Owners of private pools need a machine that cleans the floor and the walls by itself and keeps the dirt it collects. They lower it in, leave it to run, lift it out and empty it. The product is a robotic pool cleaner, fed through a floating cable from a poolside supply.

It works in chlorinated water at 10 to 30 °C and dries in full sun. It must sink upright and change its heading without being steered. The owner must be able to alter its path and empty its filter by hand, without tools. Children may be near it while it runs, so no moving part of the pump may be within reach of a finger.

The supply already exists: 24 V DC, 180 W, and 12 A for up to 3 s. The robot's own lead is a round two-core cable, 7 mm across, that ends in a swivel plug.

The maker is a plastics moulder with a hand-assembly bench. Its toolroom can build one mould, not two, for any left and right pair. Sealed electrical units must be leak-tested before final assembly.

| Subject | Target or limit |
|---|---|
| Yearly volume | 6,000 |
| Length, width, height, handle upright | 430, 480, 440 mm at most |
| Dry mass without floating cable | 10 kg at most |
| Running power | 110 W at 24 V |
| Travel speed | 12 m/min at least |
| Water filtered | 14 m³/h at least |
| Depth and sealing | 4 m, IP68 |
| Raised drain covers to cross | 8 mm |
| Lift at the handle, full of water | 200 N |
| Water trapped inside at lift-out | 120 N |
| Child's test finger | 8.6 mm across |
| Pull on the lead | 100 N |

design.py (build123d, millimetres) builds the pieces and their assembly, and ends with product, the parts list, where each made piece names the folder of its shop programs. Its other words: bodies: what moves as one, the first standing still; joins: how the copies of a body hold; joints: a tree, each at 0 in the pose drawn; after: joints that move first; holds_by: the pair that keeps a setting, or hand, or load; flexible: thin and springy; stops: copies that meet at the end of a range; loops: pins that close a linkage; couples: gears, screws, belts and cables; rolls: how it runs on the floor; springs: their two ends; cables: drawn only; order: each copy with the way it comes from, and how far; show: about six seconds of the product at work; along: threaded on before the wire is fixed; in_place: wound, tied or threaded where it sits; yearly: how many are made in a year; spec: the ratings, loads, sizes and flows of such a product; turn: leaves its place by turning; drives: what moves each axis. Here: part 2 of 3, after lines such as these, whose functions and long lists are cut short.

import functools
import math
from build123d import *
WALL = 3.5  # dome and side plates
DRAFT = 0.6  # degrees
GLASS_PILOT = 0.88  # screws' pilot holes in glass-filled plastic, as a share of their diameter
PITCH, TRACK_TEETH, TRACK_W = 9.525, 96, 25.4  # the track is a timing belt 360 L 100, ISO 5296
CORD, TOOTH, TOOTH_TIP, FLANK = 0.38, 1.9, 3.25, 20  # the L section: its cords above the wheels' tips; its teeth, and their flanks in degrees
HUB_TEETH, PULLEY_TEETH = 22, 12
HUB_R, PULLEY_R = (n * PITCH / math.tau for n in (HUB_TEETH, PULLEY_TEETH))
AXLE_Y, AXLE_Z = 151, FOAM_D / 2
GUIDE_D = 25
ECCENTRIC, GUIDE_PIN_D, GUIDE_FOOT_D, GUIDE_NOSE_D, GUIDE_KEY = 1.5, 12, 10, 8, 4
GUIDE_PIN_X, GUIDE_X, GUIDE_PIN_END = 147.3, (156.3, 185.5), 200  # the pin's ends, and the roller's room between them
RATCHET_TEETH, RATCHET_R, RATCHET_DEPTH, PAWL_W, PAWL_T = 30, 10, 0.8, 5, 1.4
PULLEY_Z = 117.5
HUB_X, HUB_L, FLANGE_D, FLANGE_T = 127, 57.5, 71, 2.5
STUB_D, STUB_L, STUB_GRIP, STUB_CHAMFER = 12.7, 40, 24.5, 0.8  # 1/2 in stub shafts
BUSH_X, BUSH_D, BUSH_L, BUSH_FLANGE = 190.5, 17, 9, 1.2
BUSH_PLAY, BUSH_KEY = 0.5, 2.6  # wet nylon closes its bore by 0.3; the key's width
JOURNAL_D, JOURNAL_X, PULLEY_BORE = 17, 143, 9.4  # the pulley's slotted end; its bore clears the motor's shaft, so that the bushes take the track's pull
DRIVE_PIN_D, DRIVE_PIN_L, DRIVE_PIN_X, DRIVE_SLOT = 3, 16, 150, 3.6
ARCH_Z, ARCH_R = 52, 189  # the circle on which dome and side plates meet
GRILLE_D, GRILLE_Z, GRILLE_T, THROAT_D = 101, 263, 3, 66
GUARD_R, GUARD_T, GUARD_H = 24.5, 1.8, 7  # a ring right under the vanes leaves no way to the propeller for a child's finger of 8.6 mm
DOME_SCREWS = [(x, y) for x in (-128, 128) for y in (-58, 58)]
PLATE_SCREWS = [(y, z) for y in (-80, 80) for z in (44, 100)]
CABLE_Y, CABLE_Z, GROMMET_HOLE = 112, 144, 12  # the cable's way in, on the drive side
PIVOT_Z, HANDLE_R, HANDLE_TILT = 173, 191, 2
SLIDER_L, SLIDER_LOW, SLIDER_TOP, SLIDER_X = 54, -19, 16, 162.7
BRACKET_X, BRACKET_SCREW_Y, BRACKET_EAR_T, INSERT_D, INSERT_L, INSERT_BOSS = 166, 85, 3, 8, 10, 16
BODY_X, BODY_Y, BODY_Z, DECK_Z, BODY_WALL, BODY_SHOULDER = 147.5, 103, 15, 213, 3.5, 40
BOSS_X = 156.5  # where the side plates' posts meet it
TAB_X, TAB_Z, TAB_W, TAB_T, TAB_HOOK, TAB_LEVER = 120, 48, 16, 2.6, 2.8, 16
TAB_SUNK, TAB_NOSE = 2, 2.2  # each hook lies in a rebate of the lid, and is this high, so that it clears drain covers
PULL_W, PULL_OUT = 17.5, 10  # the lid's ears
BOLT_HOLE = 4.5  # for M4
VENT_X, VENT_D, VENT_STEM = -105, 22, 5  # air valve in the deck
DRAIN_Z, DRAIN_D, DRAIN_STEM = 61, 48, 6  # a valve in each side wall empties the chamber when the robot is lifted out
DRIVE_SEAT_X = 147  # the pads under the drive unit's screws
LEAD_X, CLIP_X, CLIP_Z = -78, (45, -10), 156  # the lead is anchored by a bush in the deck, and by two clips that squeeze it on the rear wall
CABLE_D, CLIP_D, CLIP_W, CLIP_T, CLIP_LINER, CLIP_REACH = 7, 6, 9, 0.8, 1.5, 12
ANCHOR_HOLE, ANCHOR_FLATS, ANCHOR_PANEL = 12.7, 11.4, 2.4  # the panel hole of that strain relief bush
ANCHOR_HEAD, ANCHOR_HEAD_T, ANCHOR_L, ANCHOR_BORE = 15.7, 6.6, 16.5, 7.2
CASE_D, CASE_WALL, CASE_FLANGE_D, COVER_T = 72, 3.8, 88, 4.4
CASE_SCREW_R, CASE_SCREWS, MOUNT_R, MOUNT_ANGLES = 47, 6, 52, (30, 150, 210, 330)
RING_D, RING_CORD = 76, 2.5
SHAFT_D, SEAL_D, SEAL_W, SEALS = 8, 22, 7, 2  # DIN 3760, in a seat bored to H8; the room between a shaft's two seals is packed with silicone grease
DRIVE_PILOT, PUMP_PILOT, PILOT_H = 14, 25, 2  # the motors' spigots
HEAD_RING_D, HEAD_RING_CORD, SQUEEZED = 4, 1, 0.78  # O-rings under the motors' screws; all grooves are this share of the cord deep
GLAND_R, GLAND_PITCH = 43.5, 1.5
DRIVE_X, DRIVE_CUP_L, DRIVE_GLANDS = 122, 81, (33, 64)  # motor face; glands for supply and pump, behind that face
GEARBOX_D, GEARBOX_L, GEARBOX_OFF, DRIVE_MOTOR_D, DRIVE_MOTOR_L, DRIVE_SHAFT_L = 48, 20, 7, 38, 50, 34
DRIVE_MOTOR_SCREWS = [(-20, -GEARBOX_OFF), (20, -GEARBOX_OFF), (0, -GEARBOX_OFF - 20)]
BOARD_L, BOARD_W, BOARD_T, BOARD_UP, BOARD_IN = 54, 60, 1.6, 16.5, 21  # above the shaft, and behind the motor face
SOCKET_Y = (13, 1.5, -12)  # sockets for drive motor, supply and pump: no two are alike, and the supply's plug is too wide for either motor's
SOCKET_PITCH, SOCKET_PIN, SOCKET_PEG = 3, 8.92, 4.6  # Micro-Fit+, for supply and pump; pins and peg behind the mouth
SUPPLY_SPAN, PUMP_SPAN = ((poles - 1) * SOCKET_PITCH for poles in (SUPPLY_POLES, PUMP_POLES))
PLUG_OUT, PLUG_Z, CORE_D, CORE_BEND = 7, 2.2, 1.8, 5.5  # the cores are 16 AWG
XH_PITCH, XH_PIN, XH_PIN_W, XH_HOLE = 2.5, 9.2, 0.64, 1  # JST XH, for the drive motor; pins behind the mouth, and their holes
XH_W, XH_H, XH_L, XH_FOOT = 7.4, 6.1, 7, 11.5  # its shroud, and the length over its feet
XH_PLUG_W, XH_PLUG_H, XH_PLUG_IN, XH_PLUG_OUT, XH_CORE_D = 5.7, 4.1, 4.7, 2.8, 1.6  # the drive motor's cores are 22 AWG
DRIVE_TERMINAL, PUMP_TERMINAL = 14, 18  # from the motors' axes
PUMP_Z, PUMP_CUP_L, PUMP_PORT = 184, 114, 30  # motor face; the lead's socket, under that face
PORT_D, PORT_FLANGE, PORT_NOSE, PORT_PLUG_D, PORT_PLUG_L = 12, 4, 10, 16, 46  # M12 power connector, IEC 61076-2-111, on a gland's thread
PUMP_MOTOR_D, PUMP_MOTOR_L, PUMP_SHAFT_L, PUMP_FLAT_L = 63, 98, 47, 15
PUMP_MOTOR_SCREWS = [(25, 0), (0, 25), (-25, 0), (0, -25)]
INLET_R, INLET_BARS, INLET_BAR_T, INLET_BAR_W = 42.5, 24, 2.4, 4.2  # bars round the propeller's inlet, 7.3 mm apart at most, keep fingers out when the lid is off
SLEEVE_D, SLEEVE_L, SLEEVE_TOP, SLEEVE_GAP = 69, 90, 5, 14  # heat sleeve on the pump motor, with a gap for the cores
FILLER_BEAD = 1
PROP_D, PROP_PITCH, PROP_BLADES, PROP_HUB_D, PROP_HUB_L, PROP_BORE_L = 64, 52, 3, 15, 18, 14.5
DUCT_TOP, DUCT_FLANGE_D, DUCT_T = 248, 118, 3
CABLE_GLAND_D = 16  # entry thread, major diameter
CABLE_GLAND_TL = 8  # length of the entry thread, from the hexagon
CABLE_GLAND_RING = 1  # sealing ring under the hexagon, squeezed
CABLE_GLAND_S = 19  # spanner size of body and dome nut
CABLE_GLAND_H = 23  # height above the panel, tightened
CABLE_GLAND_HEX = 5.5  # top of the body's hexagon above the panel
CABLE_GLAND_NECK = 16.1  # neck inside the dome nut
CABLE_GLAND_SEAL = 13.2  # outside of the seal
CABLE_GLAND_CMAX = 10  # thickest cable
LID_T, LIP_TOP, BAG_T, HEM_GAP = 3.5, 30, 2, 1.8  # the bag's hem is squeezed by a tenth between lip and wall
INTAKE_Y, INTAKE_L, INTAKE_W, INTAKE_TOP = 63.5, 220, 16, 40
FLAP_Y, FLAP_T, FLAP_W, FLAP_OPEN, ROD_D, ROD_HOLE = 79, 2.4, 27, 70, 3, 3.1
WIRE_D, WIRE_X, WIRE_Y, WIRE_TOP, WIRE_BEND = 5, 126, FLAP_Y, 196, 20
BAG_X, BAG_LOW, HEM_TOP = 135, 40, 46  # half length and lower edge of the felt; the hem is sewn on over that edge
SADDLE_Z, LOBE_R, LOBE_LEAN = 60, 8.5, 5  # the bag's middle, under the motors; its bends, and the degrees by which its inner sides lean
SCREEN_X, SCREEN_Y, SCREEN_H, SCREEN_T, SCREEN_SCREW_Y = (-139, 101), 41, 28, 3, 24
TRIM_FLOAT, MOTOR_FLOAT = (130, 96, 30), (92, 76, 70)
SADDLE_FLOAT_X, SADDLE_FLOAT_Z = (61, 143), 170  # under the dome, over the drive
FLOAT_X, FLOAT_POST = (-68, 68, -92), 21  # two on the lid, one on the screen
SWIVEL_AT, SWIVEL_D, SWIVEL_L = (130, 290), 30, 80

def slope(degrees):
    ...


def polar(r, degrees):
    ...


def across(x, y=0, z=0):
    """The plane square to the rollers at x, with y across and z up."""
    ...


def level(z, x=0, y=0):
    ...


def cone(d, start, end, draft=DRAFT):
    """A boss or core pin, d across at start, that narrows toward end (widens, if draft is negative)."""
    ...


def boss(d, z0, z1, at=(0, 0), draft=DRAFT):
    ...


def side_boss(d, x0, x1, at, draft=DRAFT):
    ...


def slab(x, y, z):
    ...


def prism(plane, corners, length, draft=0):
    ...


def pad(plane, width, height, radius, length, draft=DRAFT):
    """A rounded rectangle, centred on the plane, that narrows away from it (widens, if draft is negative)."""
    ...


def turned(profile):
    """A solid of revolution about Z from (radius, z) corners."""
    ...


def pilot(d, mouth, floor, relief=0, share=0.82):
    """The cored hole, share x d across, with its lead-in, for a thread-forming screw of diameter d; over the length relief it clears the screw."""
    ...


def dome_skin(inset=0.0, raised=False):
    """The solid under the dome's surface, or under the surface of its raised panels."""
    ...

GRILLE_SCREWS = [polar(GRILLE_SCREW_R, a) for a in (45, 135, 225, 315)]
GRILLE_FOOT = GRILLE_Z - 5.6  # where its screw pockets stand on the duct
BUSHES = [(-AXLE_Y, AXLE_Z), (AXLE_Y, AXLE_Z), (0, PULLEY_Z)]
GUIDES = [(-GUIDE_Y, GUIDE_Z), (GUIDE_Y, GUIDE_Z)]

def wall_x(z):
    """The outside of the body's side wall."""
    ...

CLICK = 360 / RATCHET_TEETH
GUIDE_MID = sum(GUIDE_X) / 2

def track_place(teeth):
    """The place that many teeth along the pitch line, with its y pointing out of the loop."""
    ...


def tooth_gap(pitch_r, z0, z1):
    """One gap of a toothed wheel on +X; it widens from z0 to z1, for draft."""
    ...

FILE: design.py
THRUST_X = HUB_X + HUB_L + FLANGE_T  # the rollers' and pulleys' outer shoulder
PULLEY_END = BUSH_X + BUSH_L - 0.5


PULLEY_X, PULLEY_LEAD = (BOSS_X + 0.3, HUB_X + HUB_L), 1  # its teeth, and their lead-in


def journal_r(x):
    """The pulley's inner journal, whose draft the winged bush shares."""
    return JOURNAL_D / 2 + (x - BOSS_X) * slope(DRAFT)


def make_drive_pulley():  # its z is the robot's x
    (x0, x1), lead, bore = PULLEY_X, PULLEY_LEAD, PULLEY_BORE / 2
    mid, tip, hub, stub = (x0 + x1) / 2, PULLEY_R - CORD + 0.14, JOURNAL_D / 2, STUB_D / 2 + 0.07
    slot, mouth = DRIVE_SLOT / 2, JOURNAL_X + 1.5
    with BuildPart() as pulley:
        add(turned([(tip - 4.1, x0), (tip - lead, x0), (tip, x0 + lead), (tip - 0.28, x1 - lead), (tip - 0.28 - lead, x1), (tip - 4.3, x1), (tip - 4.5, mid + 1.4), (hub - 0.5, mid + 1.4), (hub - 0.7, THRUST_X),
                    (stub, THRUST_X), (stub - 0.12, PULLEY_END - 0.6), (stub - 0.7, PULLEY_END), (4.3, PULLEY_END), (4, mid + 1.4), (0, mid + 1.4), (0, mid - 1.4), (bore, mid - 1.4), (bore + 0.27, JOURNAL_X + 0.5),
                    (bore + 0.7, JOURNAL_X), (hub - 0.7, JOURNAL_X), (journal_r(JOURNAL_X + 0.6), JOURNAL_X + 0.6), (journal_r(mid - 1.4), mid - 1.4), (tip - 4.3, mid - 1.4)]))
        with PolarLocations(0, PULLEY_TEETH):
            add([tooth_gap(PULLEY_R, x0 + lead, end) for end in (x0 - 1, x1 + 1)], mode=Mode.SUBTRACT)
        half = [(slot + 2.5, mouth - 2.5), (slot + 0.09, mouth), (slot, DRIVE_PIN_X + 2.5)]  # slot for the drive pin, with a flared mouth that finds it
        add(prism(across(-JOURNAL_D), half + [(-y, z) for y, z in reversed(half)], 2 * JOURNAL_D), mode=Mode.SUBTRACT)
    return pulley.part


WING_X, WING_T = BOSS_X - 7, 3


def make_winged_bush():  # its z is the robot's x; it also centres the drive unit and keeps its seals and pin in
    out, end = SEAL_D / 2, JOURNAL_X - 2
    inner, outer = (journal_r(x) + BUSH_PLAY / 2 for x in (end, BOSS_X - 0.6))
    with BuildPart() as bush:
        add(turned([(outer + 0.6, BOSS_X), (16, BOSS_X), (16, BOSS_X - 2), (out, BOSS_X - 2), (out - 0.13, end + 0.6), (out - 0.7, end), (inner, end), (outer, BOSS_X - 0.6)]))
        with PolarLocations(out + 0.8, 2, 90):
            add(pad(level(BOSS_X - 1), 4.4, WING_T, 0, WING_X - BOSS_X + 1.3))
    return bush.part


PAWL_X = GUIDE_X[0] - PAWL_W


def ratchet():
    """The toothed pocket in the body that a guide pin's pawls click round in."""
    corners = [polar(r, k * CLICK) for k in range(RATCHET_TEETH) for r in (RATCHET_R, RATCHET_R - RATCHET_DEPTH)]
    return prism(across(PAWL_X - 4.4), corners, PAWL_W + 5, -DRAFT)


def make_guide_pin():  # its z is the robot's x, and its eccentric points to +x
    (x0, x1), rim = GUIDE_X, RATCHET_R - RATCHET_DEPTH - 0.2
    with BuildPart() as pin:
        with BuildSketch(level(x0)):  # the head, with two pawls on its thin side
            Circle(rim)
            with PolarLocations(0, 2, 13 * CLICK, 22 * CLICK):
                with BuildLine(mode=Mode.PRIVATE) as slit:
                    CenterArc((0, 0), rim - PAWL_T - 0.55, -90, 96)
                SlotArc(slit.edge(), 1.1, mode=Mode.SUBTRACT)
                Polygon(polar(rim - PAWL_T - 0.5, 0), (RATCHET_R + 1, 0), polar(RATCHET_R + 1, 10), polar(rim - PAWL_T - 0.5, 10), align=None, mode=Mode.SUBTRACT)
                Polygon((rim - 0.5, 0), polar(rim - 0.05, -CLICK), (RATCHET_R - 0.05, 0), align=None)
        extrude(amount=-PAWL_W)
        with BuildSketch(level(PAWL_X)):  # its thick side is cored out
            with BuildLine(mode=Mode.PRIVATE) as groove:
                CenterArc((0, 0), GUIDE_FOOT_D / 2 + 1.4, -38, 78)
            SlotArc(groove.edge(), 1.8)
        extrude(amount=3, mode=Mode.SUBTRACT)
        add([boss(GUIDE_FOOT_D, PAWL_X, GUIDE_PIN_X), boss(GUIDE_PIN_D, x0, x1 - 0.2, (ECCENTRIC, 0)), boss(GUIDE_NOSE_D, x1 - 0.2, GUIDE_PIN_END)])
        chamfer(pin.edges().group_by(Axis.Z)[0] + pin.edges().group_by(Axis.Z)[-1], 0.5)
        add(boss(GUIDE_FOOT_D - 3.6, GUIDE_PIN_X, x1 - 2.5, (0.5, 0)), mode=Mode.SUBTRACT)
        with BuildSketch(level(x1 + 2)):
            RegularPolygon(GUIDE_KEY / 2 + 0.03, 6, major_radius=False)
        extrude(amount=GUIDE_PIN_END - x1, taper=-DRAFT, mode=Mode.SUBTRACT)
    return pin.part


def make_guide_roller():  # its bore has the pin's draft
    half, r = GUIDE_MID - GUIDE_X[0] - 0.3, GUIDE_D / 2
    bore = GUIDE_PIN_D + BUSH_PLAY
    with BuildPart() as roller:
        add(turned([(0, 0), (r, 0), (r - 0.14, half - 1.4), (r - 1.1, half - 0.4), (r - 2.1, half - 0.4), (r - 2.25, 1.2), (bore / 2 + 2.05, 1.2), (bore / 2 + 1.9, half), (0, half)]))
        mirror(about=Plane.XY)
        add([boss(bore, -half, half), boss(bore + 1, -half, 1 - half, draft=45)], mode=Mode.SUBTRACT)
    return roller.part


# ---------------------------------------------------------------- body

MOUNTS = [polar(MOUNT_R, a) for a in MOUNT_ANGLES]
PUMP_MOUNTS = [(y, x) for x, y in MOUNTS]
WALL_BOLTS = [(x, way, TAB_Z) for way in (-1, 1) for x in (-TAB_X, TAB_X)] + [(x, 1, CLIP_Z) for x in CLIP_X]  # x, front or rear, z
DRIVE_GLAND_X = [DRIVE_X - d for d in DRIVE_GLANDS]
DECK_UNDER = DECK_Z - BODY_WALL
ANCHOR_Z = DECK_UNDER + ANCHOR_PANEL


def wall_y(z):
    """The outside of the body's front and rear walls."""
    return BODY_Y - (z - BODY_Z) * slope(DRAFT)


def on_wall(x, way, z, out=0.0):
    """On the body's front or rear wall, with z pointing out of it."""
    return Plane((x, way * wall_y(z), z), x_dir=(way, 0, 0), z_dir=(0, way, slope(DRAFT))).offset(out).location


@functools.cache
def body_skin(inset=0.0):
    with BuildPart() as skin:
        with BuildSketch(Plane.YZ) as section:
            low, top = BODY_Z - inset, DECK_Z - inset
            Polygon((inset - wall_y(low), low), (wall_y(low) - inset, low), (wall_y(top) - inset, top), (inset - wall_y(top), top), align=None)
            fillet(section.vertices().group_by(Axis.Y)[-1], BODY_SHOULDER - inset)
        extrude(amount=BODY_X + 1, both=True)
        for way in (-1, 1):
            split(bisect_by=Plane((way * (BODY_X - inset), 0, BODY_Z), z_dir=(-way, 0, -slope(DRAFT))))
        fillet(skin.edges().filter_by(lambda e: abs(e.center().X) > 100 and e.center().Z > BODY_Z + 1), 7 - inset)
    return skin.part


def body_moulding():
    root = wall_x(PIVOT_Z) - 1.5
    bracket_half = (SLIDER_TOP - SLIDER_LOW + 5.6) / 2 + 0.45
    with BuildPart() as body:
        add(body_skin())
        with PolarLocations(0, 2):
            add(side_boss(SEAL_D + 6, BOSS_X - 2, root, (0, PULLEY_Z), -DRAFT))
            for at in GUIDES:
                add(side_boss(2 * RATCHET_R + 4.4, GUIDE_X[0], root, at, -DRAFT))
            for at in PLATE_SCREWS:
                add(side_boss(10, BOSS_X, root, at, -DRAFT))
            for way in (-1, 1):  # bosses for the handle bracket's screws, and ledges that take its load
                add(side_boss(INSERT_BOSS, BOSS_X, root, (way * BRACKET_SCREW_Y, PIVOT_Z), -DRAFT))
                add(pad(across(root, 0, PIVOT_Z + (SLIDER_TOP + SLIDER_LOW) / 2 + way * (bracket_half + 1.1)), 124, 2.2, 0, 4.4))
            for x in (-TAB_X, TAB_X):  # guides beside the lock tabs
                for way in (-1, 1):
                    add(pad(level(BODY_Z, x + way * (TAB_W / 2 + 1.5), BODY_Y), 2.4, 5, 0, TAB_Z + 6 - BODY_Z))
        add([side_boss(12, DRIVE_SEAT_X, root, (y, PULLEY_Z + z), -DRAFT) for y, z in MOUNTS])
        add(body_skin(BODY_WALL), mode=Mode.SUBTRACT)
        with PolarLocations(0, 2):
            add(side_boss(SEAL_D + 0.3, BOSS_X, root - 3, (0, PULLEY_Z)), mode=Mode.SUBTRACT)
            add(pad(across(WING_X, 0, PULLEY_Z), WING_T + 0.2, SEAL_D + 8, 0, 8, -DRAFT), mode=Mode.SUBTRACT)
            for at in GUIDES:
                seat = side_boss(GUIDE_FOOT_D + 4.2, PAWL_X - 0.1, root, at, -DRAFT)  # the guide pin's foot turns in this
                add([Pos(0, *at) * ratchet() - seat, side_boss(GUIDE_FOOT_D + 0.2, PAWL_X, GUIDE_PIN_X - 0.4, at)], mode=Mode.SUBTRACT)
            for at in PLATE_SCREWS:
                add(side_boss(5.4, BOSS_X, root - 3, at), mode=Mode.SUBTRACT)
            for y in (-BRACKET_SCREW_Y, BRACKET_SCREW_Y):
                add(pilot(INSERT_D, (BOSS_X, y, PIVOT_Z), (BOSS_X - INSERT_L - 1.5, y, PIVOT_Z), share=0.91), mode=Mode.SUBTRACT)
            add([side_boss(11, BODY_X, root - 3, (y, DRAIN_Z + z)) for y, z in (polar(15, a) for a in range(0, 360, 60))], mode=Mode.SUBTRACT)
            add(side_boss(DRAIN_STEM, root - 3, BODY_X, (0, DRAIN_Z), 0), mode=Mode.SUBTRACT)
        add([side_boss(4.6, DRIVE_SEAT_X, root - 3, (y, PULLEY_Z + z)) for y, z in MOUNTS], mode=Mode.SUBTRACT)
        add(boss(ANCHOR_HEAD + 3, DECK_Z, ANCHOR_Z, (LEAD_X, 0)), mode=Mode.SUBTRACT)
        with BuildSketch(level(DECK_Z)):
            with Locations((LEAD_X, 0)):
                Circle(ANCHOR_HOLE / 2)
                Rectangle(ANCHOR_HOLE + 1, ANCHOR_FLATS, mode=Mode.INTERSECT)
            Circle(THROAT_D / 2 + 5.2)
            with Locations(*PUMP_MOUNTS, *DOME_SCREWS):
                Circle(2.3)
            with Locations((VENT_X, 0)):
                Circle(VENT_STEM / 2)
                with PolarLocations(7, 4):
                    Circle(2)
        extrude(amount=-BODY_WALL - 1, mode=Mode.SUBTRACT)
    return body.part


def make_body():
    with BuildPart() as body:
        add(body_moulding())
        with Locations([on_wall(*at) for at in WALL_BOLTS]):
            Hole(BOLT_HOLE / 2, 2 * BODY_WALL)
    return body.part


def make_outlet_duct():
    r, top = THROAT_D / 2, DECK_Z + DUCT_T
    with BuildPart() as duct:
        add(turned([(r, DUCT_TOP), (r + 2.8, DUCT_TOP), (r + 3.1, top), (DUCT_FLANGE_D / 2 - 0.1, top), (DUCT_FLANGE_D / 2, DECK_Z), (r + 5, DECK_Z), (r + 4.7, DECK_UNDER), (r + 3.2, DECK_UNDER), (r + 1.2, DECK_Z - 1), (r + 0.3, top + 1)]))
        add(boss(2 * GUARD_R + GUARD_T, DUCT_TOP, DUCT_TOP - GUARD_H))  # finger guard, on four spokes
        add(boss(2 * GUARD_R - GUARD_T, DUCT_TOP, DUCT_TOP - GUARD_H, draft=-DRAFT), mode=Mode.SUBTRACT)
        with PolarLocations((GUARD_R + r + 1) / 2, 4, 45):
            add(pad(level(DUCT_TOP), r + 1 - GUARD_R, GUARD_T, 0, -GUARD_H))
        add([boss(7.2, GRILLE_FOOT, top - 1, at, -DRAFT) for at in GRILLE_SCREWS])
        with PolarLocations(r + 5, 4, 45):
            add(pad(level(top - 1), 7, 2.2, 0, DUCT_TOP - top - 2))
        add([pilot(3.5, (*at, GRILLE_FOOT), (*at, GRILLE_FOOT - 13)) for at in GRILLE_SCREWS], mode=Mode.SUBTRACT)
        add([boss(3.6, DECK_Z, GRILLE_FOOT - 15, at) for at in GRILLE_SCREWS], mode=Mode.SUBTRACT)
        add([boss(8.8, top - 1, DECK_Z + 15, at) for at in PUMP_MOUNTS])  # for the pump unit's screws
        add([pilot(4.2, (*at, DECK_Z), (*at, DECK_Z + 12.5)) for at in PUMP_MOUNTS], mode=Mode.SUBTRACT)
    return duct.part


# ---------------------------------------------------------------- motor units: the motor's face is z = 0, its shaft points to +z

CASE_EARS = [polar(CASE_SCREW_R, 360 * k / CASE_SCREWS) for k in range(CASE_SCREWS)]
SEAL_Z = COVER_T + 0.1
SEAT_TOP = SEAL_Z + SEALS * SEAL_W + 2


def case_flange(z0, z1):
    with BuildPart() as flange:
        add(boss(CASE_FLANGE_D, z0, z1))
        add([pad(level(z0), 10, 2 * CASE_SCREW_R + 10, 4.9, z1 - z0).rotate(Axis.Z, 90 + 360 * k / CASE_SCREWS) for k in range(CASE_SCREWS // 2)])
    return flange.part


def cup_skin(length, inset=0.0):
    with BuildPart() as skin:
        add(boss(CASE_D + 2 * (CASE_WALL - inset), 0, inset - length))
        fillet(skin.edges().group_by(Axis.Z)[0], 6 - inset)
    return skin.part


def case_cup(length, glands, bore):
    """A cup with a flange for the O-ring and tapped bosses, toward +y, for cable glands or a socket."""
    with BuildPart() as cup:
        add([cup_skin(length), case_flange(0, -3.6)])
        add([boss(7.6, -1, -15, at) for at in CASE_EARS])
        with PolarLocations(CASE_SCREW_R - 5.5, CASE_SCREWS):
            add(pad(level(-1), 7, 2.2, 0, -12))
        add([cone(CABLE_GLAND_D + 5, (0, GLAND_R, -z), (0, CASE_D / 2 - 3, -z), -DRAFT) for z in glands])
        add([cup_skin(length, CASE_WALL), boss(CASE_D + 1.2, 0, -1, draft=45)], mode=Mode.SUBTRACT)
        add([cone(bore, (0, GLAND_R, -z), (0, CASE_D / 2 - 3, -z), 0) for z in glands], mode=Mode.SUBTRACT)
        add([pilot(3.5, (*at, 0), (*at, -13), share=GLASS_PILOT) for at in CASE_EARS], mode=Mode.SUBTRACT)
    return cup.part


def case_cover(motor_screws, spigot, post_top):
    """The motor's mounting plate, with the seat of its lip seals, the O-rings' grooves and four posts that stand on the body."""
    r = CASE_D / 2 - 0.15
    with BuildPart() as cover:
        add(case_flange(0, COVER_T))
        add([pad(level(0), 10.4, 2 * MOUNT_R + 10.4, 5.1, COVER_T).rotate(Axis.Z, a + 90) for a in MOUNT_ANGLES[:2]])
        add(turned([(r - 2.4, 1), (r, 1), (r, 0), (r - 0.1, -2.4), (r - 0.7, -3), (r - 2.3, -3)]))  # pilot
        add([boss(8.8, 1, post_top, at) for at in MOUNTS])
        add(boss(SEAL_D + 6.4, 1, SEAT_TOP))
        with BuildSketch():
            Circle(RING_D / 2 + 1.28 * RING_CORD)
            Circle(RING_D / 2 - 0.1, mode=Mode.SUBTRACT)
        extrude(amount=SQUEEZED * RING_CORD, mode=Mode.SUBTRACT)
        add(turned([(0, 0), (spigot / 2 + 0.5, 0), (spigot / 2 + 0.08, 0.5), (spigot / 2 + 0.08, PILOT_H + 0.2), (SHAFT_D / 2 + 0.6, PILOT_H + 0.2), (SHAFT_D / 2 + 0.6, SEAL_Z),
                    (SEAL_D / 2, SEAL_Z), (SEAL_D / 2, SEAT_TOP - 1), (SEAL_D / 2 + 0.4, SEAT_TOP), (0, SEAT_TOP)]), mode=Mode.SUBTRACT)
        add([boss(4.3, 0, COVER_T, at, 0) for at in motor_screws] + [boss(3.8, 0, COVER_T, at, 0) for at in CASE_EARS], mode=Mode.SUBTRACT)
        add([boss(HEAD_RING_D + 2.5 * HEAD_RING_CORD, COVER_T - SQUEEZED * HEAD_RING_CORD, COVER_T, at, 0) for at in motor_screws], mode=Mode.SUBTRACT)
    return cover.part


def make_drive_cup(bore=CABLE_GLAND_D):
    floor = CASE_WALL - DRIVE_CUP_L
    with BuildPart() as rails:  # the board slides in between these
        for x in (-CASE_D / 2, CASE_D / 2):
            for y in (BOARD_UP - 1.3, BOARD_UP + BOARD_T + 1.3):
                add(pad(level(floor - 1, x, y), CASE_D - BOARD_W + 4.8, 2.5, 0, -floor - BOARD_IN - 2, 0.55))
            add(pad(level(floor - 1, x / 2, BOARD_UP + BOARD_T / 2), 2.2, 6, 0, 0.9 - floor - BOARD_IN - BOARD_L))  # end stop
        add(cup_skin(DRIVE_CUP_L, CASE_WALL / 2), mode=Mode.INTERSECT)
    with BuildPart() as cup:
        add([case_cup(DRIVE_CUP_L, DRIVE_GLANDS, bore), rails.part])
    return cup.part


def make_drive_cover():
    wall = wall_x(PULLEY_Z) - BODY_WALL - DRIVE_X
    with BuildPart() as cover:
        add(case_cover(DRIVE_MOTOR_SCREWS, DRIVE_PILOT, wall + 0.35))
        add([pilot(4.2, (*at, wall + 0.35), (*at, wall - 14), share=GLASS_PILOT) for at in MOUNTS] + [boss(4.5, 0, wall - 16.5, at) for at in MOUNTS], mode=Mode.SUBTRACT)
        split(bisect_by=Plane((0, 0, wall), z_dir=(0, slope(DRAFT), 1)), keep=Keep.BOTTOM)  # the posts lie on the body's drafted wall
        add([pad(level(1, x, BOARD_UP + BOARD_T / 2), 2.8, 6, 0, -BOARD_IN - 0.8) for x in (-22, 22)])  # they keep the board in its rails
    return cover.part


SCREEN_SCREWS = [(-SCREEN_SCREW_Y, 0), (SCREEN_SCREW_Y, 0)]  # in the pump cup


def make_pump_cup(bore=CABLE_GLAND_D):
    with BuildPart() as cup:
        add(case_cup(PUMP_CUP_L, [PUMP_PORT], bore))
        add([boss(8.6, 1 - PUMP_CUP_L, 13.5 - PUMP_CUP_L, at) for at in SCREEN_SCREWS])
        add([pilot(4.2, (*at, -PUMP_CUP_L), (*at, 11.3 - PUMP_CUP_L), share=GLASS_PILOT) for at in SCREEN_SCREWS], mode=Mode.SUBTRACT)
    return cup.part


def make_pump_cover():
    with BuildPart() as cover:
        add(case_cover(PUMP_MOTOR_SCREWS, PUMP_PILOT, DECK_UNDER - PUMP_Z))
        with PolarLocations(INLET_R, INLET_BARS, 180 / INLET_BARS):  # finger guard; it stands outside the O-ring's groove, where no sink mark can make that leak, and clear of the case screws
            add(pad(level(COVER_T - 1), INLET_BAR_T, INLET_BAR_W, 1, DECK_UNDER - PUMP_Z - COVER_T + 0.7))
        add([boss(4.5, 0, DECK_UNDER - PUMP_Z, at, -DRAFT) for at in MOUNTS], mode=Mode.SUBTRACT)
    return cover.part


def make_heat_sleeve():  # bonded on; it leads the motor's 30 W of loss through the gap filler to the cup's wall, which the pool cools: a rise of 20 K
    with BuildPart() as sleeve:
        with BuildSketch():
            Circle(SLEEVE_D / 2)
            Circle(PUMP_MOTOR_D / 2 + 0.1, mode=Mode.SUBTRACT)
            Rectangle(SLEEVE_GAP, SLEEVE_D, align=(Align.CENTER, Align.MIN), mode=Mode.SUBTRACT)
        extrude(amount=SLEEVE_L)
    return sleeve.part


def make_gap_filler():  # spread on the heat sleeve; the cup's taper presses it out to fill the gap and round the sleeve's ends, and there it cures
    with BuildPart() as filler:
        add(boss(CASE_D - 2 * (SLEEVE_TOP - FILLER_BEAD) * slope(DRAFT), SLEEVE_L + FILLER_BEAD, -FILLER_BEAD))
        add(boss(SLEEVE_D, 0, SLEEVE_L, draft=0), mode=Mode.SUBTRACT)
        with BuildSketch(level(-FILLER_BEAD)):
            Circle(SLEEVE_D / 2 - FILLER_BEAD)
            Rectangle(CABLE_GLAND_D + 2, CASE_D, align=(Align.CENTER, Align.MIN))
        extrude(amount=SLEEVE_L + 2 * FILLER_BEAD, mode=Mode.SUBTRACT)
    return filler.part


BLADE_ROWS = [(7, 82, 2.8), (13, 84, 2.4), (19.5, 86, 2.1), (26, 86, 1.8), (33, 80, 1.5)]  # radius, degrees that the blade spans, thickness


def blade_line(r, span, lift):
    """Five points across a blade at radius r, on a left-hand helix, so that the water's drag tightens the propeller's screw."""
    return [Vector(*polar(r, a), PROP_HUB_L / 2 - a * PROP_PITCH / 360 + up) for a, up in zip((-span / 2, -span / 4, 0, span / 4, span / 2), lift)]


def under_blades():
    """The room under the blades' helix, which the mould's core takes."""
    inner, outer = (blade_line(r, 100, [0] * 5) for r in (PROP_HUB_D / 2 - 1.5, PROP_D / 2 + 5))
    ramp = Solid.make_loft([Wire.make_polygon([a, b, (b.X, b.Y, -2), (a.X, a.Y, -2)]) for a, b in zip(inner, outer)])
    return [ramp.rotate(Axis.Z, 360 * k / PROP_BLADES) for k in range(PROP_BLADES)]


def make_propeller():
    sections = []
    for r, span, thick in BLADE_ROWS:
        half = thick / 2 * math.hypot(1, PROP_PITCH / (math.tau * r))
        top, under = (blade_line(r, span, [way * max(half * f, 0.6) for f in (0.55, 0.9, 1, 0.9, 0.55)]) for way in (1, -1))
        sections.append(Wire([Edge.make_spline(top), Edge.make_line(top[-1], under[-1]), Edge.make_spline(under[::-1]), Edge.make_line(under[0], top[0])]))
    with BuildPart() as propeller:
        with PolarLocations(0, PROP_BLADES):
            add(Solid.make_loft(sections))
        add(boss(PROP_D, 0, PROP_HUB_L, draft=0), mode=Mode.INTERSECT)
        add(turned([(0, 0), (PROP_HUB_D / 2, 0), (PROP_HUB_D / 2 - 0.2, PROP_HUB_L - 0.6), (PROP_HUB_D / 2 - 0.8, PROP_HUB_L), (0, PROP_HUB_L)]))
        add([ramp & boss(PROP_HUB_D + 0.1, 0, PROP_HUB_L, draft=-DRAFT) for ramp in under_blades()])  # here the hub's draft runs the other way
        with BuildSketch(level(PROP_BORE_L)):  # for the shaft's flat
            Circle(SHAFT_D / 2 + 0.05)
            with Locations((SHAFT_D / 2 + 1.05, 0)):
                Rectangle(4, SHAFT_D + 1, mode=Mode.SUBTRACT)
        extrude(amount=-PROP_BORE_L, taper=-DRAFT, mode=Mode.SUBTRACT)
        Hole(2.2, PROP_HUB_L)
    return propeller.part

def make_control_board():
    with BuildPart() as board:
        with BuildSketch():
            Rectangle(BOARD_L, BOARD_W)
            with Locations([(BOARD_L / 2 - SOCKET_PEG, y) for y in SOCKET_Y[1:]]):
                Circle(1.5, mode=Mode.SUBTRACT)
            with Locations((BOARD_L / 2 - XH_PIN, SOCKET_Y[0])), GridLocations(0, XH_PITCH, 1, 2):
                Circle(XH_HOLE / 2, mode=Mode.SUBTRACT)
        extrude(amount=BOARD_T)
    return board.part


# ---------------------------------------------------------------- lid, bag and screen

LID_Z = BODY_Z - LID_T
LIP = (BODY_X - BODY_WALL - HEM_GAP, BODY_Y - BODY_WALL - HEM_GAP)  # half sizes of the lid's lip, at its root
ROD_Z, EAR_X = INTAKE_TOP + FLAP_T / 2, INTAKE_L / 2 + 4
ROD_L = 2 * WIRE_X - WIRE_D - 1
SCREEN_Z = PUMP_Z - PUMP_CUP_L  # top of its floor
WIRE_SOCKETS = [(x, y) for x in (-WIRE_X, WIRE_X) for y in (-WIRE_Y, WIRE_Y)]


def float_post(z, at):
    with BuildPart() as post:
        add(boss(8.6, z - 1, z + FLOAT_POST, at))
        add(pilot(4.2, (*at, z + FLOAT_POST), (*at, z)), mode=Mode.SUBTRACT)
    return post.part


def lid_moulding():
    with BuildPart() as lid:
        add(pad(level(BODY_Z), 2 * BODY_X, 2 * BODY_Y, 7, -LID_T, 3))
        add([pad(level(BODY_Z, way * (BODY_X - PULL_W / 2)), PULL_W, 2 * (BODY_Y + PULL_OUT), 4, -LID_T, 3) for way in (-1, 1)])  # ears to pull on
        add([pad(level(LID_Z, x, way * BODY_Y), TAB_W + 2, 2 * TAB_HOOK + 1.4, 1, TAB_SUNK, 3) for x, way, _ in WALL_BOLTS[:4]], mode=Mode.SUBTRACT)  # rebates for the tabs' hooks
        add(pad(level(BODY_Z), 2 * LIP[0], 2 * LIP[1], 6, LIP_TOP - BODY_Z))
        add(pad(level(BODY_Z), 2 * LIP[0] - 5.2, 2 * LIP[1] - 5.2, 3.4, LIP_TOP, -DRAFT), mode=Mode.SUBTRACT)
        with PolarLocations(0, 2):
            add(pad(level(BODY_Z, 0, INTAKE_Y), INTAKE_L + 5.6, INTAKE_W + 5.6, 5.8, INTAKE_TOP - BODY_Z))
            add(pad(level(LID_Z, 0, INTAKE_Y), INTAKE_L + 0.6, INTAKE_W + 0.6, 3.3, INTAKE_TOP - LID_Z + 1), mode=Mode.SUBTRACT)
            for x in (-EAR_X - 1.8, EAR_X + 1.8):  # ears for the flap's rod
                add(pad(level(BODY_Z, x, FLAP_Y), 3.6, 11, 0, ROD_Z + 5 - BODY_Z))
        add([boss(WIRE_D + 5.4, BODY_Z, BODY_Z + 20, at) for at in WIRE_SOCKETS])
        add([Pos(*at, BODY_Z) * turned([(0, 0), (WIRE_D / 2 - 0.05, 0), (WIRE_D / 2 - 0.05, 19.3), (WIRE_D / 2 + 0.6, 20), (0, 20)]) for at in WIRE_SOCKETS], mode=Mode.SUBTRACT)
        add([float_post(BODY_Z, (x, 0)) for x in FLOAT_X[:2]])
        add([pad(level(BODY_Z, 0, way * (TRIM_FLOAT[1] / 2 + 1.2)), 250, 2, 0, 8) for way in (-1, 1)])  # ribs, which also square the floats
    return lid.part


def make_bottom_lid():
    with BuildPart() as lid:
        add(lid_moulding())
        with Locations([across(0, y, ROD_Z) for y in (-FLAP_Y, FLAP_Y)]):
            Cylinder(ROD_HOLE / 2, 2 * EAR_X + 10, mode=Mode.SUBTRACT)
    return lid.part


def make_intake_flap():  # an extruded section on a rod at z = 0
    with BuildPart() as flap:
        with BuildSketch(Plane.YZ):
            Circle(ROD_D / 2 + 2)
            Rectangle(FLAP_W, FLAP_T, align=(Align.MAX, Align.CENTER))
            with Locations(Rot(0, 0, FLAP_OPEN) * Pos(INTAKE_Y + INTAKE_W / 2 + 2.65 - FLAP_Y, 0)):  # a heel, which meets the intake's wall before the flap can fall over
                Rectangle(FLAP_T, 8, align=(Align.MIN, Align.MAX))
            Circle(ROD_D / 2 + 0.2, mode=Mode.SUBTRACT)
        extrude(amount=EAR_X - 0.6, both=True)
    return flap.part


def make_flap_rod():
    with BuildPart() as rod:
        Cylinder(ROD_D / 2, ROD_L, rotation=(0, 90, 0))
    return rod.part


def make_bag_wire():
    with BuildPart() as wire:
        with BuildLine(Plane.XZ) as path:
            FilletPolyline((-WIRE_X, BODY_Z), (-WIRE_X, WIRE_TOP), (WIRE_X, WIRE_TOP), (WIRE_X, BODY_Z), radius=WIRE_BEND)
        with BuildSketch(level(BODY_Z, -WIRE_X)):
            Circle(WIRE_D / 2)
        sweep(path=path.line)
    return wire.part


LOBE_Z = WIRE_TOP + WIRE_D / 2 - LOBE_R  # the centre of the bend over each wire
LOBE_SIDE = (LOBE_Z - SADDLE_Z - LOBE_R - BAG_T) / math.cos(math.radians(LOBE_LEAN)) + (2 * LOBE_R + BAG_T) * slope(LOBE_LEAN)
SADDLE_Y = WIRE_Y - (2 * LOBE_R + BAG_T) * math.cos(math.radians(LOBE_LEAN)) - LOBE_SIDE * math.sin(math.radians(LOBE_LEAN))


def bag_section(cloth=0.0):
    """The room inside the filter bag in y and z, or that much more: a lobe over each wire, and a saddle under the motors."""
    y = WIRE_Y + LOBE_R + cloth
    with BuildSketch() as section:
        with BuildLine():
            outer = Line((y, BAG_LOW), (y, LOBE_Z))
            lobe = JernArc(outer @ 1, outer % 1, LOBE_R + cloth, 180 - LOBE_LEAN)
            inner = PolarLine(lobe @ 1, LOBE_SIDE, direction=lobe % 1)
            bend = JernArc(inner @ 1, inner % 1, LOBE_R + BAG_T - cloth, LOBE_LEAN - 90)
            Polyline(bend @ 1, (0, SADDLE_Z + cloth), (0, BAG_LOW), outer @ 0)
        make_face()
        mirror(about=Plane.YZ)
    return section.sketch


def make_filter_bag():  # one strip of needle felt, sewn to two ends and a hem; the seams' allowances are left out
    with BuildPart() as bag:
        with BuildSketch(Plane.YZ):
            add(bag_section(BAG_T))
            add(bag_section(), mode=Mode.SUBTRACT)
        extrude(amount=BAG_X, both=True)
    return bag.part


def make_bag_end():
    with BuildPart() as end:
        extrude(bag_section(BAG_T), BAG_T, dir=(0, 0, 1))
    return end.part


def make_bag_hem():  # a ring of elastic tape, stretched onto the lid's lip, which keeps the full bag on the lid
    lip = [(z, *(half - (z - BODY_Z) * slope(DRAFT) - 0.1 for half in LIP), 6) for z in (BODY_Z, LIP_TOP + 0.5)]
    felt = [(z, BAG_X + BAG_T, WIRE_Y + LOBE_R + BAG_T, 0.3) for z in (BAG_LOW - 1, HEM_TOP)]
    with BuildPart() as hem:
        for cloth, mode in ((BAG_T, Mode.ADD), (0, Mode.SUBTRACT)):
            for (z, x, y, corner), lift in zip(lip + felt, (0, 0.4, 0.4, 0)):
                with BuildSketch(level(z + lift * cloth)):
                    RectangleRounded(2 * (x + cloth), 2 * (y + cloth), corner + cloth)
            loft(ruled=True, mode=mode)
    return hem.part


def screen_skin(inset=0.0, past=0):
    low, flare, (x0, x1) = SCREEN_Z - SCREEN_T + inset, slope(22), SCREEN_X
    half = SCREEN_Y + (SCREEN_T - inset) * 0.7
    high = SCREEN_Z + SCREEN_H + past
    return prism(across(x0 - past), [(-half, low), (half, low), (half + (high - low) * flare, high), (-half - (high - low) * flare, high)], x1 - x0 + 2 * past)


def make_motor_screen():
    solid = [(0, SCREEN_SCREW_Y), (0, -SCREEN_SCREW_Y), (FLOAT_X[2], 0)]
    columns = range(SCREEN_X[0] + 13, SCREEN_X[1] - 8, 16)
    with BuildPart() as screen:
        add(screen_skin())
        add(screen_skin(SCREEN_T, 1), mode=Mode.SUBTRACT)
        with BuildSketch(level(SCREEN_Z - SCREEN_T)):
            with Locations([(x, y) for x in columns for y in (-24, 0, 24) if all(math.dist((x, y), at) > 13 for at in solid)]):
                RectangleRounded(11, 18, 2)
            with Locations(solid[:2]):
                Circle(2.3)
        extrude(amount=SCREEN_T, mode=Mode.SUBTRACT)
        add(float_post(SCREEN_Z, solid[2]))
    return screen.part


def foam_float(length, width, height):
    with BuildPart() as block:
        add(pad(level(0), length, width, 6, height, 1.5))
        add([boss(9.4, FLOAT_POST, 0, draft=-1.5), boss(18, FLOAT_POST, height, draft=-2)], mode=Mode.SUBTRACT)
    return block.part


def make_trim_float():  # closed-cell foam
    return foam_float(*TRIM_FLOAT)


def make_motor_float():
    return foam_float(*MOTOR_FLOAT)


def saddle_room():
    """The body's top, which the saddle float straddles."""
    half = wall_y(DECK_Z - BODY_SHOULDER) + 0.4
    with BuildPart() as room:
        with BuildSketch(Plane.YZ) as section:
            side = [(half + (DECK_Z - BODY_SHOULDER - z) * slope(1.5), z) for z in (SADDLE_FLOAT_Z - 5, DECK_Z)]
            Polygon(*side, *[(-y, z) for y, z in reversed(side)], align=None)
            fillet(section.vertices().group_by(Axis.Y)[-1], BODY_SHOULDER - 2)
        extrude(amount=BODY_X + 20)
    return room.part


def make_saddle_float():  # shut in between body and dome, and pegged by the dome's bosses
    x0, x1 = SADDLE_FLOAT_X
    with BuildPart() as saddle:
        add(pad(level(SADDLE_FLOAT_Z, (x0 + x1) / 2), x1 - x0, 2 * ARCH_R, 0, GRILLE_Z - SADDLE_FLOAT_Z, 1))
        add(dome_skin(WALL + 0.5), mode=Mode.INTERSECT)
        add([saddle_room(), *(boss(8.7, DECK_Z - 2, GRILLE_Z, at, -1) for at in DOME_SCREWS if at[0] > 0)], mode=Mode.SUBTRACT)
    return saddle.part


def make_lock_tab():  # lies on y = 0 with its screw at z = 0
    ledge, top = LID_Z + TAB_SUNK - TAB_Z - 0.3, 7
    tip = ledge - TAB_NOSE
    with BuildPart() as tab:
        add(prism(across(-TAB_W / 2), [(0, top), (0, ledge), (-TAB_HOOK, ledge), (-TAB_HOOK, ledge - 0.6), (0.4, tip), (TAB_T, tip), (TAB_T, top)], TAB_W))
        add(pad(Plane((0, TAB_T, (tip + top) / 2), x_dir=(1, 0, 0), z_dir=(0, 1, 0)), TAB_W - 0.2, top - tip, 1.2, -6, 1), mode=Mode.INTERSECT)
        add(pad(Plane((0, TAB_T, tip + 1.5), x_dir=(1, 0, 0), z_dir=(0, 1, 0)), TAB_W - 5, 3, 1, TAB_LEVER))  # a thumb on this lever swings the hook out; it passes between foam sleeve and hub
        add(cone(BOLT_HOLE, (0, -1, 0), (0, 4, 0), 0), mode=Mode.SUBTRACT)
    return tab.part


# ---------------------------------------------------------------- bought parts

def with_recess(screw, d, top):
    with BuildPart() as part:
        add(screw)
        with PolarLocations(0, 2, angular_range=180):
            add(prism(Plane.XZ.offset(-0.11 * d), [(-0.55 * d, top + 0.1), (-0.15 * d, top - 0.55 * d), (0.15 * d, top - 0.55 * d), (0.55 * d, top + 0.1)], 0.22 * d), mode=Mode.SUBTRACT)
    return part.part


def tapping_screw(d, length):
    return with_recess(turned([(0, -length), (0.1 * d, -length), (d / 2, 0.8 * d - length), (d / 2, 0), (0.95 * d, 0), (0.95 * d, 0.48 * d), (0.62 * d, 0.83 * d), (0, 0.83 * d)]), d, 0.83 * d)


def pan_screw(d, length):
    head, high = {4: (8, 3.1), 5: (9.5, 3.7)}[d]  # ISO 7045
    return with_recess(turned([(0, -length), (0.39 * d, -length), (d / 2, 0.12 * d - length), (d / 2, 0), (head / 2, 0), (head / 2, 0.45 * high), (0.44 * head, 0.78 * high), (0.3 * head, high), (0, high)]), d, high)


def ring(bore, d, length):
    with BuildPart() as part:
        with BuildSketch():
            Circle(d / 2)
            if bore:
                Circle(bore / 2, mode=Mode.SUBTRACT)
        extrude(amount=length)
    return part.part


def make_lock_nut():  # ISO 10511 M4
    with BuildPart() as nut:
        with BuildSketch():
            RegularPolygon(3.5, 6, major_radius=False)
        extrude(amount=3.2)
        add(boss(6.6, 3.2, 5, draft=15))
        Hole(2, 6)
    return nut.part


def o_ring(bore, cord):
    with BuildPart() as part:
        Torus((bore + cord) / 2, cord / 2)
    return part.part


def make_lip_seal():  # its open side, with the stainless garter spring, faces the water at +z
    r, h, w = SHAFT_D / 2, (SEAL_D - SHAFT_D) / 2, SEAL_W
    case = [(0.93, 0), (1, 0.1), (1, 0.9), (0.93, 1), (0.76, 1), (0.72, 0.95), (0.72, 0.28)]
    lip = [(0.3, 0.28), (0.25, 0.42), (0.3, 0.56), (0.41, 0.6), (0.41, 0.72), (0.3, 0.76), (0.36, 0.8), (0.36, 0.88), (0.3, 0.95), (0.23, 0.95), (0, 0.72), (0.205, 0.28), (0.22, 0)]
    return turned([*[(r + a * h, b * w) for a, b in case], *[(r + a * w, b * w) for a, b in lip]])


def cable_gland_helper(s, z, h):
    with BuildPart() as hexagon:
        with Locations((0, 0, z)):
            Cylinder(0.578 * s, h, align=(Align.CENTER, Align.CENTER, Align.MIN))
        chamfer(hexagon.faces().sort_by(Axis.Z)[-1].edges(), 0.05 * s)
        with BuildSketch(Plane.XY.offset(z)):
            RegularPolygon(s / 2, 6, major_radius=False)
        extrude(amount=h, mode=Mode.INTERSECT)
    return hexagon.part


def make_cable_gland_body():
    r, top, end = CABLE_GLAND_D / 2, 0.66 * CABLE_GLAND_H, CABLE_GLAND_RING - CABLE_GLAND_TL
    with BuildPart() as body:
        add(cable_gland_helper(CABLE_GLAND_S, CABLE_GLAND_RING, CABLE_GLAND_HEX - CABLE_GLAND_RING))
        with BuildSketch(Plane.XZ):  # entry thread below, neck for the dome nut above
            Polygon((0, end), (r - 0.7, end), (r, end + 0.7), (r, CABLE_GLAND_RING + 0.5), (CABLE_GLAND_NECK / 2, CABLE_GLAND_RING + 0.5), (CABLE_GLAND_NECK / 2, top), (0, top), align=None)
        revolve(axis=Axis.Z)
        with BuildSketch(Plane.XZ):  # cable bore, and the pocket of the seal
            Polygon((0, -CABLE_GLAND_TL - 1), (CABLE_GLAND_CMAX / 2 + 0.4, -CABLE_GLAND_TL - 1), (CABLE_GLAND_CMAX / 2 + 0.4, CABLE_GLAND_HEX), (CABLE_GLAND_SEAL / 2, CABLE_GLAND_HEX), (CABLE_GLAND_SEAL / 2, top + 1), (0, top + 1), align=None)
        revolve(axis=Axis.Z, mode=Mode.SUBTRACT)
    return body.part


def make_cable_gland_seal():  # drawn free: the dome nut closes it on the lead
    with BuildPart() as seal:
        with BuildSketch(Plane.XZ):
            Polygon((CABLE_GLAND_CMAX / 2, CABLE_GLAND_HEX), (CABLE_GLAND_SEAL / 2 - 0.05, CABLE_GLAND_HEX), (CABLE_GLAND_SEAL / 2 - 0.05, 0.7 * CABLE_GLAND_H), (CABLE_GLAND_CMAX / 2 + 0.6, 0.93 * CABLE_GLAND_H), (CABLE_GLAND_CMAX / 2, 0.93 * CABLE_GLAND_H), align=None)
        revolve(axis=Axis.Z)
        with BuildSketch():  # the sealing ring under the hexagon
            Circle(CABLE_GLAND_S / 2)
            Circle(CABLE_GLAND_D / 2 + 0.1, mode=Mode.SUBTRACT)
        extrude(amount=CABLE_GLAND_RING)
    return seal.part


def make_cable_gland_dome_nut():
    low, mouth = CABLE_GLAND_HEX + 1, CABLE_GLAND_CMAX / 2 + 0.7
    with BuildPart() as nut:
        add(cable_gland_helper(CABLE_GLAND_S, low, 0.64 * CABLE_GLAND_H - low))
        with BuildSketch(Plane.XZ):  # the rounded dome
            with BuildLine():
                Polyline((0, low), (0.48 * CABLE_GLAND_S, low), (0.48 * CABLE_GLAND_S, 0.7 * CABLE_GLAND_H))
                RadiusArc((0.48 * CABLE_GLAND_S, 0.7 * CABLE_GLAND_H), (mouth + 0.5, CABLE_GLAND_H), -0.42 * CABLE_GLAND_S)
                Polyline((mouth + 0.5, CABLE_GLAND_H), (0, CABLE_GLAND_H), (0, low))
            make_face()
        revolve(axis=Axis.Z)
        with BuildSketch(Plane.XZ):  # thread, then the cone that squeezes the seal
            Polygon((0, low - 1), (CABLE_GLAND_NECK / 2 + 0.05, low - 1), (CABLE_GLAND_NECK / 2 + 0.05, 0.67 * CABLE_GLAND_H), (CABLE_GLAND_SEAL / 2, 0.7 * CABLE_GLAND_H + 0.1), (mouth, 0.93 * CABLE_GLAND_H), (mouth, CABLE_GLAND_H + 1), (0, CABLE_GLAND_H + 1), align=None)
        revolve(axis=Axis.Z, mode=Mode.SUBTRACT)
    return nut.part


def make_pump_socket():  # its O-ring, key and contacts are left out
    top, end = PORT_FLANGE + PORT_NOSE, CABLE_GLAND_RING - CABLE_GLAND_TL
    with BuildPart() as socket:
        add(cable_gland_helper(CABLE_GLAND_S, 0, PORT_FLANGE))
        add(turned([(0, end), (CABLE_GLAND_D / 2 - 0.7, end), (CABLE_GLAND_D / 2, end + 0.7), (CABLE_GLAND_D / 2, 1), (PORT_D / 2, 1), (PORT_D / 2, top - 0.5), (PORT_D / 2 - 0.5, top),
                    (4.3, top), (4.3, PORT_FLANGE + 1), (0, PORT_FLANGE + 1)]))
    return socket.part


def make_pump_plug():
    r, bore, nut, end = PORT_PLUG_D / 2, CABLE_D / 2 + 0.1, 1 - PORT_NOSE, PORT_PLUG_L - PORT_NOSE + 1
    return turned([(bore, nut + 0.5), (4.2, nut + 0.5), (4.2, 0), (PORT_D / 2, 0), (PORT_D / 2, nut), (r - 0.5, nut), (r, nut + 0.5), (r, 6), (r - 1, 6), (r - 1, end - 14), (r - 3, end), (bore, end)])


def make_strain_relief_bush():  # its two halves snap into the deck, and their ridges kink the lead; the split is left out
    r, tail = ANCHOR_HOLE / 2, ANCHOR_L - ANCHOR_HEAD_T
    with BuildPart() as bush:
        add(turned([(0, 0), (r - 0.1, 0), (r - 0.1, -ANCHOR_PANEL - 0.1), (r + 0.5, -ANCHOR_PANEL - 0.1), (r - 0.9, -tail), (0, -tail)]))
        Box(2 * ANCHOR_HOLE, ANCHOR_FLATS - 0.2, 2 * ANCHOR_L, mode=Mode.INTERSECT)
        with BuildSketch():
            Circle(ANCHOR_HEAD / 2)
            Rectangle(ANCHOR_HEAD, ANCHOR_FLATS + 2.4, mode=Mode.INTERSECT)
        extrude(amount=ANCHOR_HEAD_T)
        fillet(bush.faces().sort_by(Axis.Z)[-1].edges(), 0.8)
        add([boss(ANCHOR_BORE, k * ANCHOR_L / 3 - tail, (k + 1) * ANCHOR_L / 3 - tail, (0, y), 0) for k, y in enumerate((0.4, -0.4, 0.4))], mode=Mode.SUBTRACT)
    return bush.part


def make_grommet():  # the push-in kind, with a conical lip
    r = GROMMET_HOLE / 2
    return turned([(4, 2), (7.2, 2), (8, 1.2), (8, 0), (r, 0), (r, -WALL), (r + 0.8, -WALL), (r + 0.8, -WALL - 0.6), (r - 1, -WALL - 4), (4, -WALL - 4)])


def umbrella_valve(d, hole):
    """It lets air or water out of the chamber, and the pump's suction draws it shut."""
    r, stem = d / 2, hole / 2 - 0.05
    return turned([(0, 1.4 + d / 22), (4, 1.2 + d / 22), (r, 0.6), (r, 0), (r - 1, 0), (4, 1), (stem, 1), (stem, -BODY_WALL), (stem + 0.65, -BODY_WALL - 0.2), (stem - 1, -BODY_WALL - 3.5), (0, -BODY_WALL - 3.5)])


CLIP_R = CLIP_D / 2 + CLIP_LINER + CLIP_T


def make_cable_clip():  # the band of a P-clip, screwed shut; its screw is at the origin, the cable runs along y
    with BuildPart() as clip:
        with BuildSketch(Plane.XZ):
            with Locations((CLIP_REACH, CLIP_R)):
                Circle(CLIP_R)
            with Locations((-5, 0)):
                Rectangle(CLIP_REACH + 5, 2 * CLIP_T, align=Align.MIN)
            with Locations((CLIP_REACH, CLIP_R)):
                Circle(CLIP_R - CLIP_T, mode=Mode.SUBTRACT)
        extrude(amount=CLIP_W / 2, both=True)
        Hole(2.2, 5)
    return clip.part


def make_clip_liner():  # drawn free: the lead is 1 mm thicker than its bore
    with BuildPart() as liner:
        with BuildSketch(Plane.XZ):
            with Locations((CLIP_REACH, CLIP_R)):
                Circle(CLIP_R - CLIP_T)
                Circle(CLIP_D / 2, mode=Mode.SUBTRACT)
        extrude(amount=CLIP_W / 2 + 1, both=True)
    return liner.part


def make_cable_swivel():  # its two halves turn on each other, drawn as one
    r, end = SWIVEL_D / 2, SWIVEL_L / 2
    half = [(r - 1, 0.6), (r, 0.6), (r, 20), (r - 4, 26), (r - 5, 26), (r - 7, end), (CABLE_D / 2 + 0.1, end), (CABLE_D / 2 + 0.1, end - 10), (0, end - 10)]
    return turned([(a, -b) for a, b in reversed(half)] + half)


def make_board_socket(span=PUMP_SPAN):  # its mouth is at x = 0; span lies between its outer poles
    half, bore = span / 2 + 3.3, span / 2 + 1.4
    with BuildPart() as socket:
        add([slab((-9.9, 0), (-half, half), (0, 2 * PLUG_Z)), boss(2.9, 0.3, -2.8, (-SOCKET_PEG, 0), 0)])
        add(prism(Plane.XZ.offset(-0.7), [(-0.4, 4.3), (-1.9, 5.3), (-2.4, 5.3), (-2.4, 4.3)], 1.4))  # catch
        add(slab((-7, 1), (-bore, bore), (PLUG_Z - 1.4, PLUG_Z + 1.4)), mode=Mode.SUBTRACT)
    return socket.part


def make_lead_plug(span=PUMP_SPAN):
    nose, half = span / 2 + 1.35, span / 2 + 1.9
    with BuildPart() as plug:
        add([slab((-6.8, 0), (-nose, nose), (PLUG_Z - 1.35, PLUG_Z + 1.35)), slab((0, PLUG_OUT), (-half, half), (0.2, 2 * PLUG_Z - 0.2))])
        add(prism(Plane.XZ.offset(-1.5), [(3.5, 4), (3.5, 5.5), (-2.5, 5.5), (-2.5, 4.9), (-3.2, 4.9), (-4, 5.8), (-4, 6.2), (6.5, 6.2), (6.5, 5.5), (4.5, 5.5), (4.5, 4)], 3))  # latch
    return plug.part


def make_supply_board_socket():
    return make_board_socket(SUPPLY_SPAN)


def make_supply_lead_plug():
    return make_lead_plug(SUPPLY_SPAN)


def make_drive_board_socket():
    half, bore, mid, pin = XH_W / 2, XH_PLUG_W / 2 + 0.05, XH_H / 2, XH_PIN_W / 2
    with BuildPart() as socket:
        add(slab((-XH_L, 0), (-half, half), (0, XH_H)))
        add([slab((-XH_FOOT, -XH_L), y, (0, mid)) for y in ((-half, 1.2 - half), (half - 1.2, half))])  # feet
        for y in (-XH_PITCH / 2, XH_PITCH / 2):  # pins
            add([slab((-XH_PIN, -XH_L), (y - pin, y + pin), (mid - pin, mid + pin)), slab((-XH_PIN - pin, pin - XH_PIN), (y - pin, y + pin), (-3.4, mid + pin))])
        add(slab((-XH_PLUG_IN - 0.1, 1), (-bore, bore), (mid - XH_PLUG_H / 2 - 0.05, mid + XH_PLUG_H / 2 + 0.05)), mode=Mode.SUBTRACT)
        add(slab((-4, -1.9), (-1.6, 1.6), (mid, XH_H)), mode=Mode.SUBTRACT)  # window
    return socket.part


def make_drive_lead_plug():
    half, low, top = XH_PLUG_W / 2, (XH_H - XH_PLUG_H) / 2, (XH_H + XH_PLUG_H) / 2
    with BuildPart() as plug:
        add([slab((-XH_PLUG_IN, XH_PLUG_OUT), (-half, half), (low, top)), slab((XH_PLUG_OUT - 1, XH_PLUG_OUT), (-half - 0.8, half + 0.8), (low, top))])
        add(prism(Plane.XZ.offset(-1.5), [(-2, top), (-2, top + 0.4), (-2.5, top + 0.4), (-3.8, top)], 3))  # catch
    return plug.part


def motor_terminals(reach, z):
    return [slab((x - 0.3, x + 0.3), (-2.4, 2.4), (z - 5, z + 1)) for x in (-reach, reach)]


def make_drive_motor():
    end = -GEARBOX_L - DRIVE_MOTOR_L
    with BuildPart() as motor:
        add([boss(GEARBOX_D, 0, -GEARBOX_L, (0, -GEARBOX_OFF), 0), boss(DRIVE_MOTOR_D, -GEARBOX_L, end, (0, -GEARBOX_OFF), 0)])
        chamfer(motor.edges().filter_by(GeomType.CIRCLE).filter_by(lambda e: e.center().Z in (0, end)), 0.8)
        add([boss(DRIVE_PILOT, 0, PILOT_H, draft=0), boss(13, end, end - 3, (0, -GEARBOX_OFF), 0)])
        add([t.moved(Pos(0, -GEARBOX_OFF)) for t in motor_terminals(DRIVE_TERMINAL, end)])
        add([boss(SHAFT_D + 0.1, PILOT_H, -16, draft=0)] + [boss(4, 0, -8, at, 0) for at in DRIVE_MOTOR_SCREWS], mode=Mode.SUBTRACT)
    return motor.part


def make_drive_motor_shaft():
    with BuildPart() as shaft:
        add(boss(SHAFT_D, -15.8, DRIVE_SHAFT_L, draft=0))
        chamfer(shaft.edges().group_by(Axis.Z)[-1], 0.7)
        add(side_boss(DRIVE_PIN_D, -SHAFT_D, SHAFT_D, (0, DRIVE_PIN_X - DRIVE_X), 0), mode=Mode.SUBTRACT)
    return shaft.part


def make_pump_motor():
    with BuildPart() as motor:
        add(boss(PUMP_MOTOR_D, 0, -PUMP_MOTOR_L, draft=0))
        chamfer(motor.edges().filter_by(GeomType.CIRCLE), 1)
        add([boss(PUMP_PILOT, 0, PILOT_H, draft=0), boss(22, -PUMP_MOTOR_L, -PUMP_MOTOR_L - 3, draft=0)])
        add([t.rotate(Axis.Z, 90) for t in motor_terminals(PUMP_TERMINAL, -PUMP_MOTOR_L)])
        for z in (-10, 20 - PUMP_MOTOR_L):  # joints of the end shields
            add(Pos(0, 0, z) * ring(PUMP_MOTOR_D - 1, PUMP_MOTOR_D + 1, 0.6), mode=Mode.SUBTRACT)
        add([boss(SHAFT_D + 0.1, PILOT_H, -40, draft=0)] + [boss(4, 0, -8, at, 0) for at in PUMP_MOTOR_SCREWS], mode=Mode.SUBTRACT)
    return motor.part


def make_pump_motor_shaft():
    with BuildPart() as shaft:
        add(boss(SHAFT_D, -39.8, PUMP_SHAFT_L, draft=0))
        chamfer(shaft.edges().group_by(Axis.Z)[-1], 0.5)
        add([slab((SHAFT_D / 2 - 1, SHAFT_D), (-SHAFT_D, SHAFT_D), (PUMP_SHAFT_L - PUMP_FLAT_L, PUMP_SHAFT_L)), boss(4, PUMP_SHAFT_L, PUMP_SHAFT_L - 11, draft=0)], mode=Mode.SUBTRACT)
    return shaft.part


# ---------------------------------------------------------------- places

SIDES = [Rot(0, 0, 0), Rot(0, 0, 180)]  # drive side, idle side
OUT = [(1, 0, 0), (-1, 0, 0)]
UP, DOWN = (0, 0, 1), (0, 0, -1)
DRIVE, PUMP = across(DRIVE_X, 0, PULLEY_Z).location, Pos(0, 0, PUMP_Z) * Rot(0, 0, 90)
UNITS = [DRIVE, PUMP]
HANDLE = Pos(0, 0, PIVOT_Z) * Rot(HANDLE_TILT, 0, 0)
BOARD = Pos(DRIVE_X - BOARD_IN - BOARD_L / 2, 0, PULLEY_Z + BOARD_UP)
SOCKETS = [BOARD * Pos(BOARD_L / 2, y, BOARD_T) for y in SOCKET_Y]
MOTOR_SCREWS = [DRIVE * Pos(*at) for at in DRIVE_MOTOR_SCREWS] + [PUMP * Pos(*at) for at in PUMP_MOTOR_SCREWS]
GLANDS = [DRIVE * Pos(0, GLAND_R, -z) * Rot(-90, 0, 0) for z in DRIVE_GLANDS]
PORT = PUMP * Pos(0, GLAND_R, -PUMP_PORT) * Rot(-90, 0, 0)
SLEEVE = PUMP * Pos(0, 0, -SLEEVE_TOP - SLEEVE_L)
FLOATS = [Pos(x, 0, z) for x, z in zip(FLOAT_X, (BODY_Z, BODY_Z, SCREEN_Z))]
PROP_Z = PUMP_Z + PUMP_SHAFT_L - PROP_BORE_L
SPRING_Z = PIVOT_Z + SLIDER_LOW + 2.5


def wheel_turn(centre, way):
    """The angle from a wheel's centre to the track's tooth that lies furthest along way; a gap of the wheel stands there."""
    tooth = max((track_place(k).position for k in range(TRACK_TEETH)), key=Vector(way).dot)
    return math.degrees(math.atan2(tooth.Y - centre[1], tooth.X - centre[0]))


HUB_TURN, PULLEY_TURN = wheel_turn(BUSHES[1], (1, 0)), wheel_turn(BUSHES[2], (0, 1)) - 90
PULLEY = across(0, 0, PULLEY_Z).location * Rot(0, 0, PULLEY_TURN)


def roller_place(way, x=0):
    return across(x, way * AXLE_Y, AXLE_Z).location * Rot(0, 0, HUB_TURN if way > 0 else 180 - HUB_TURN)
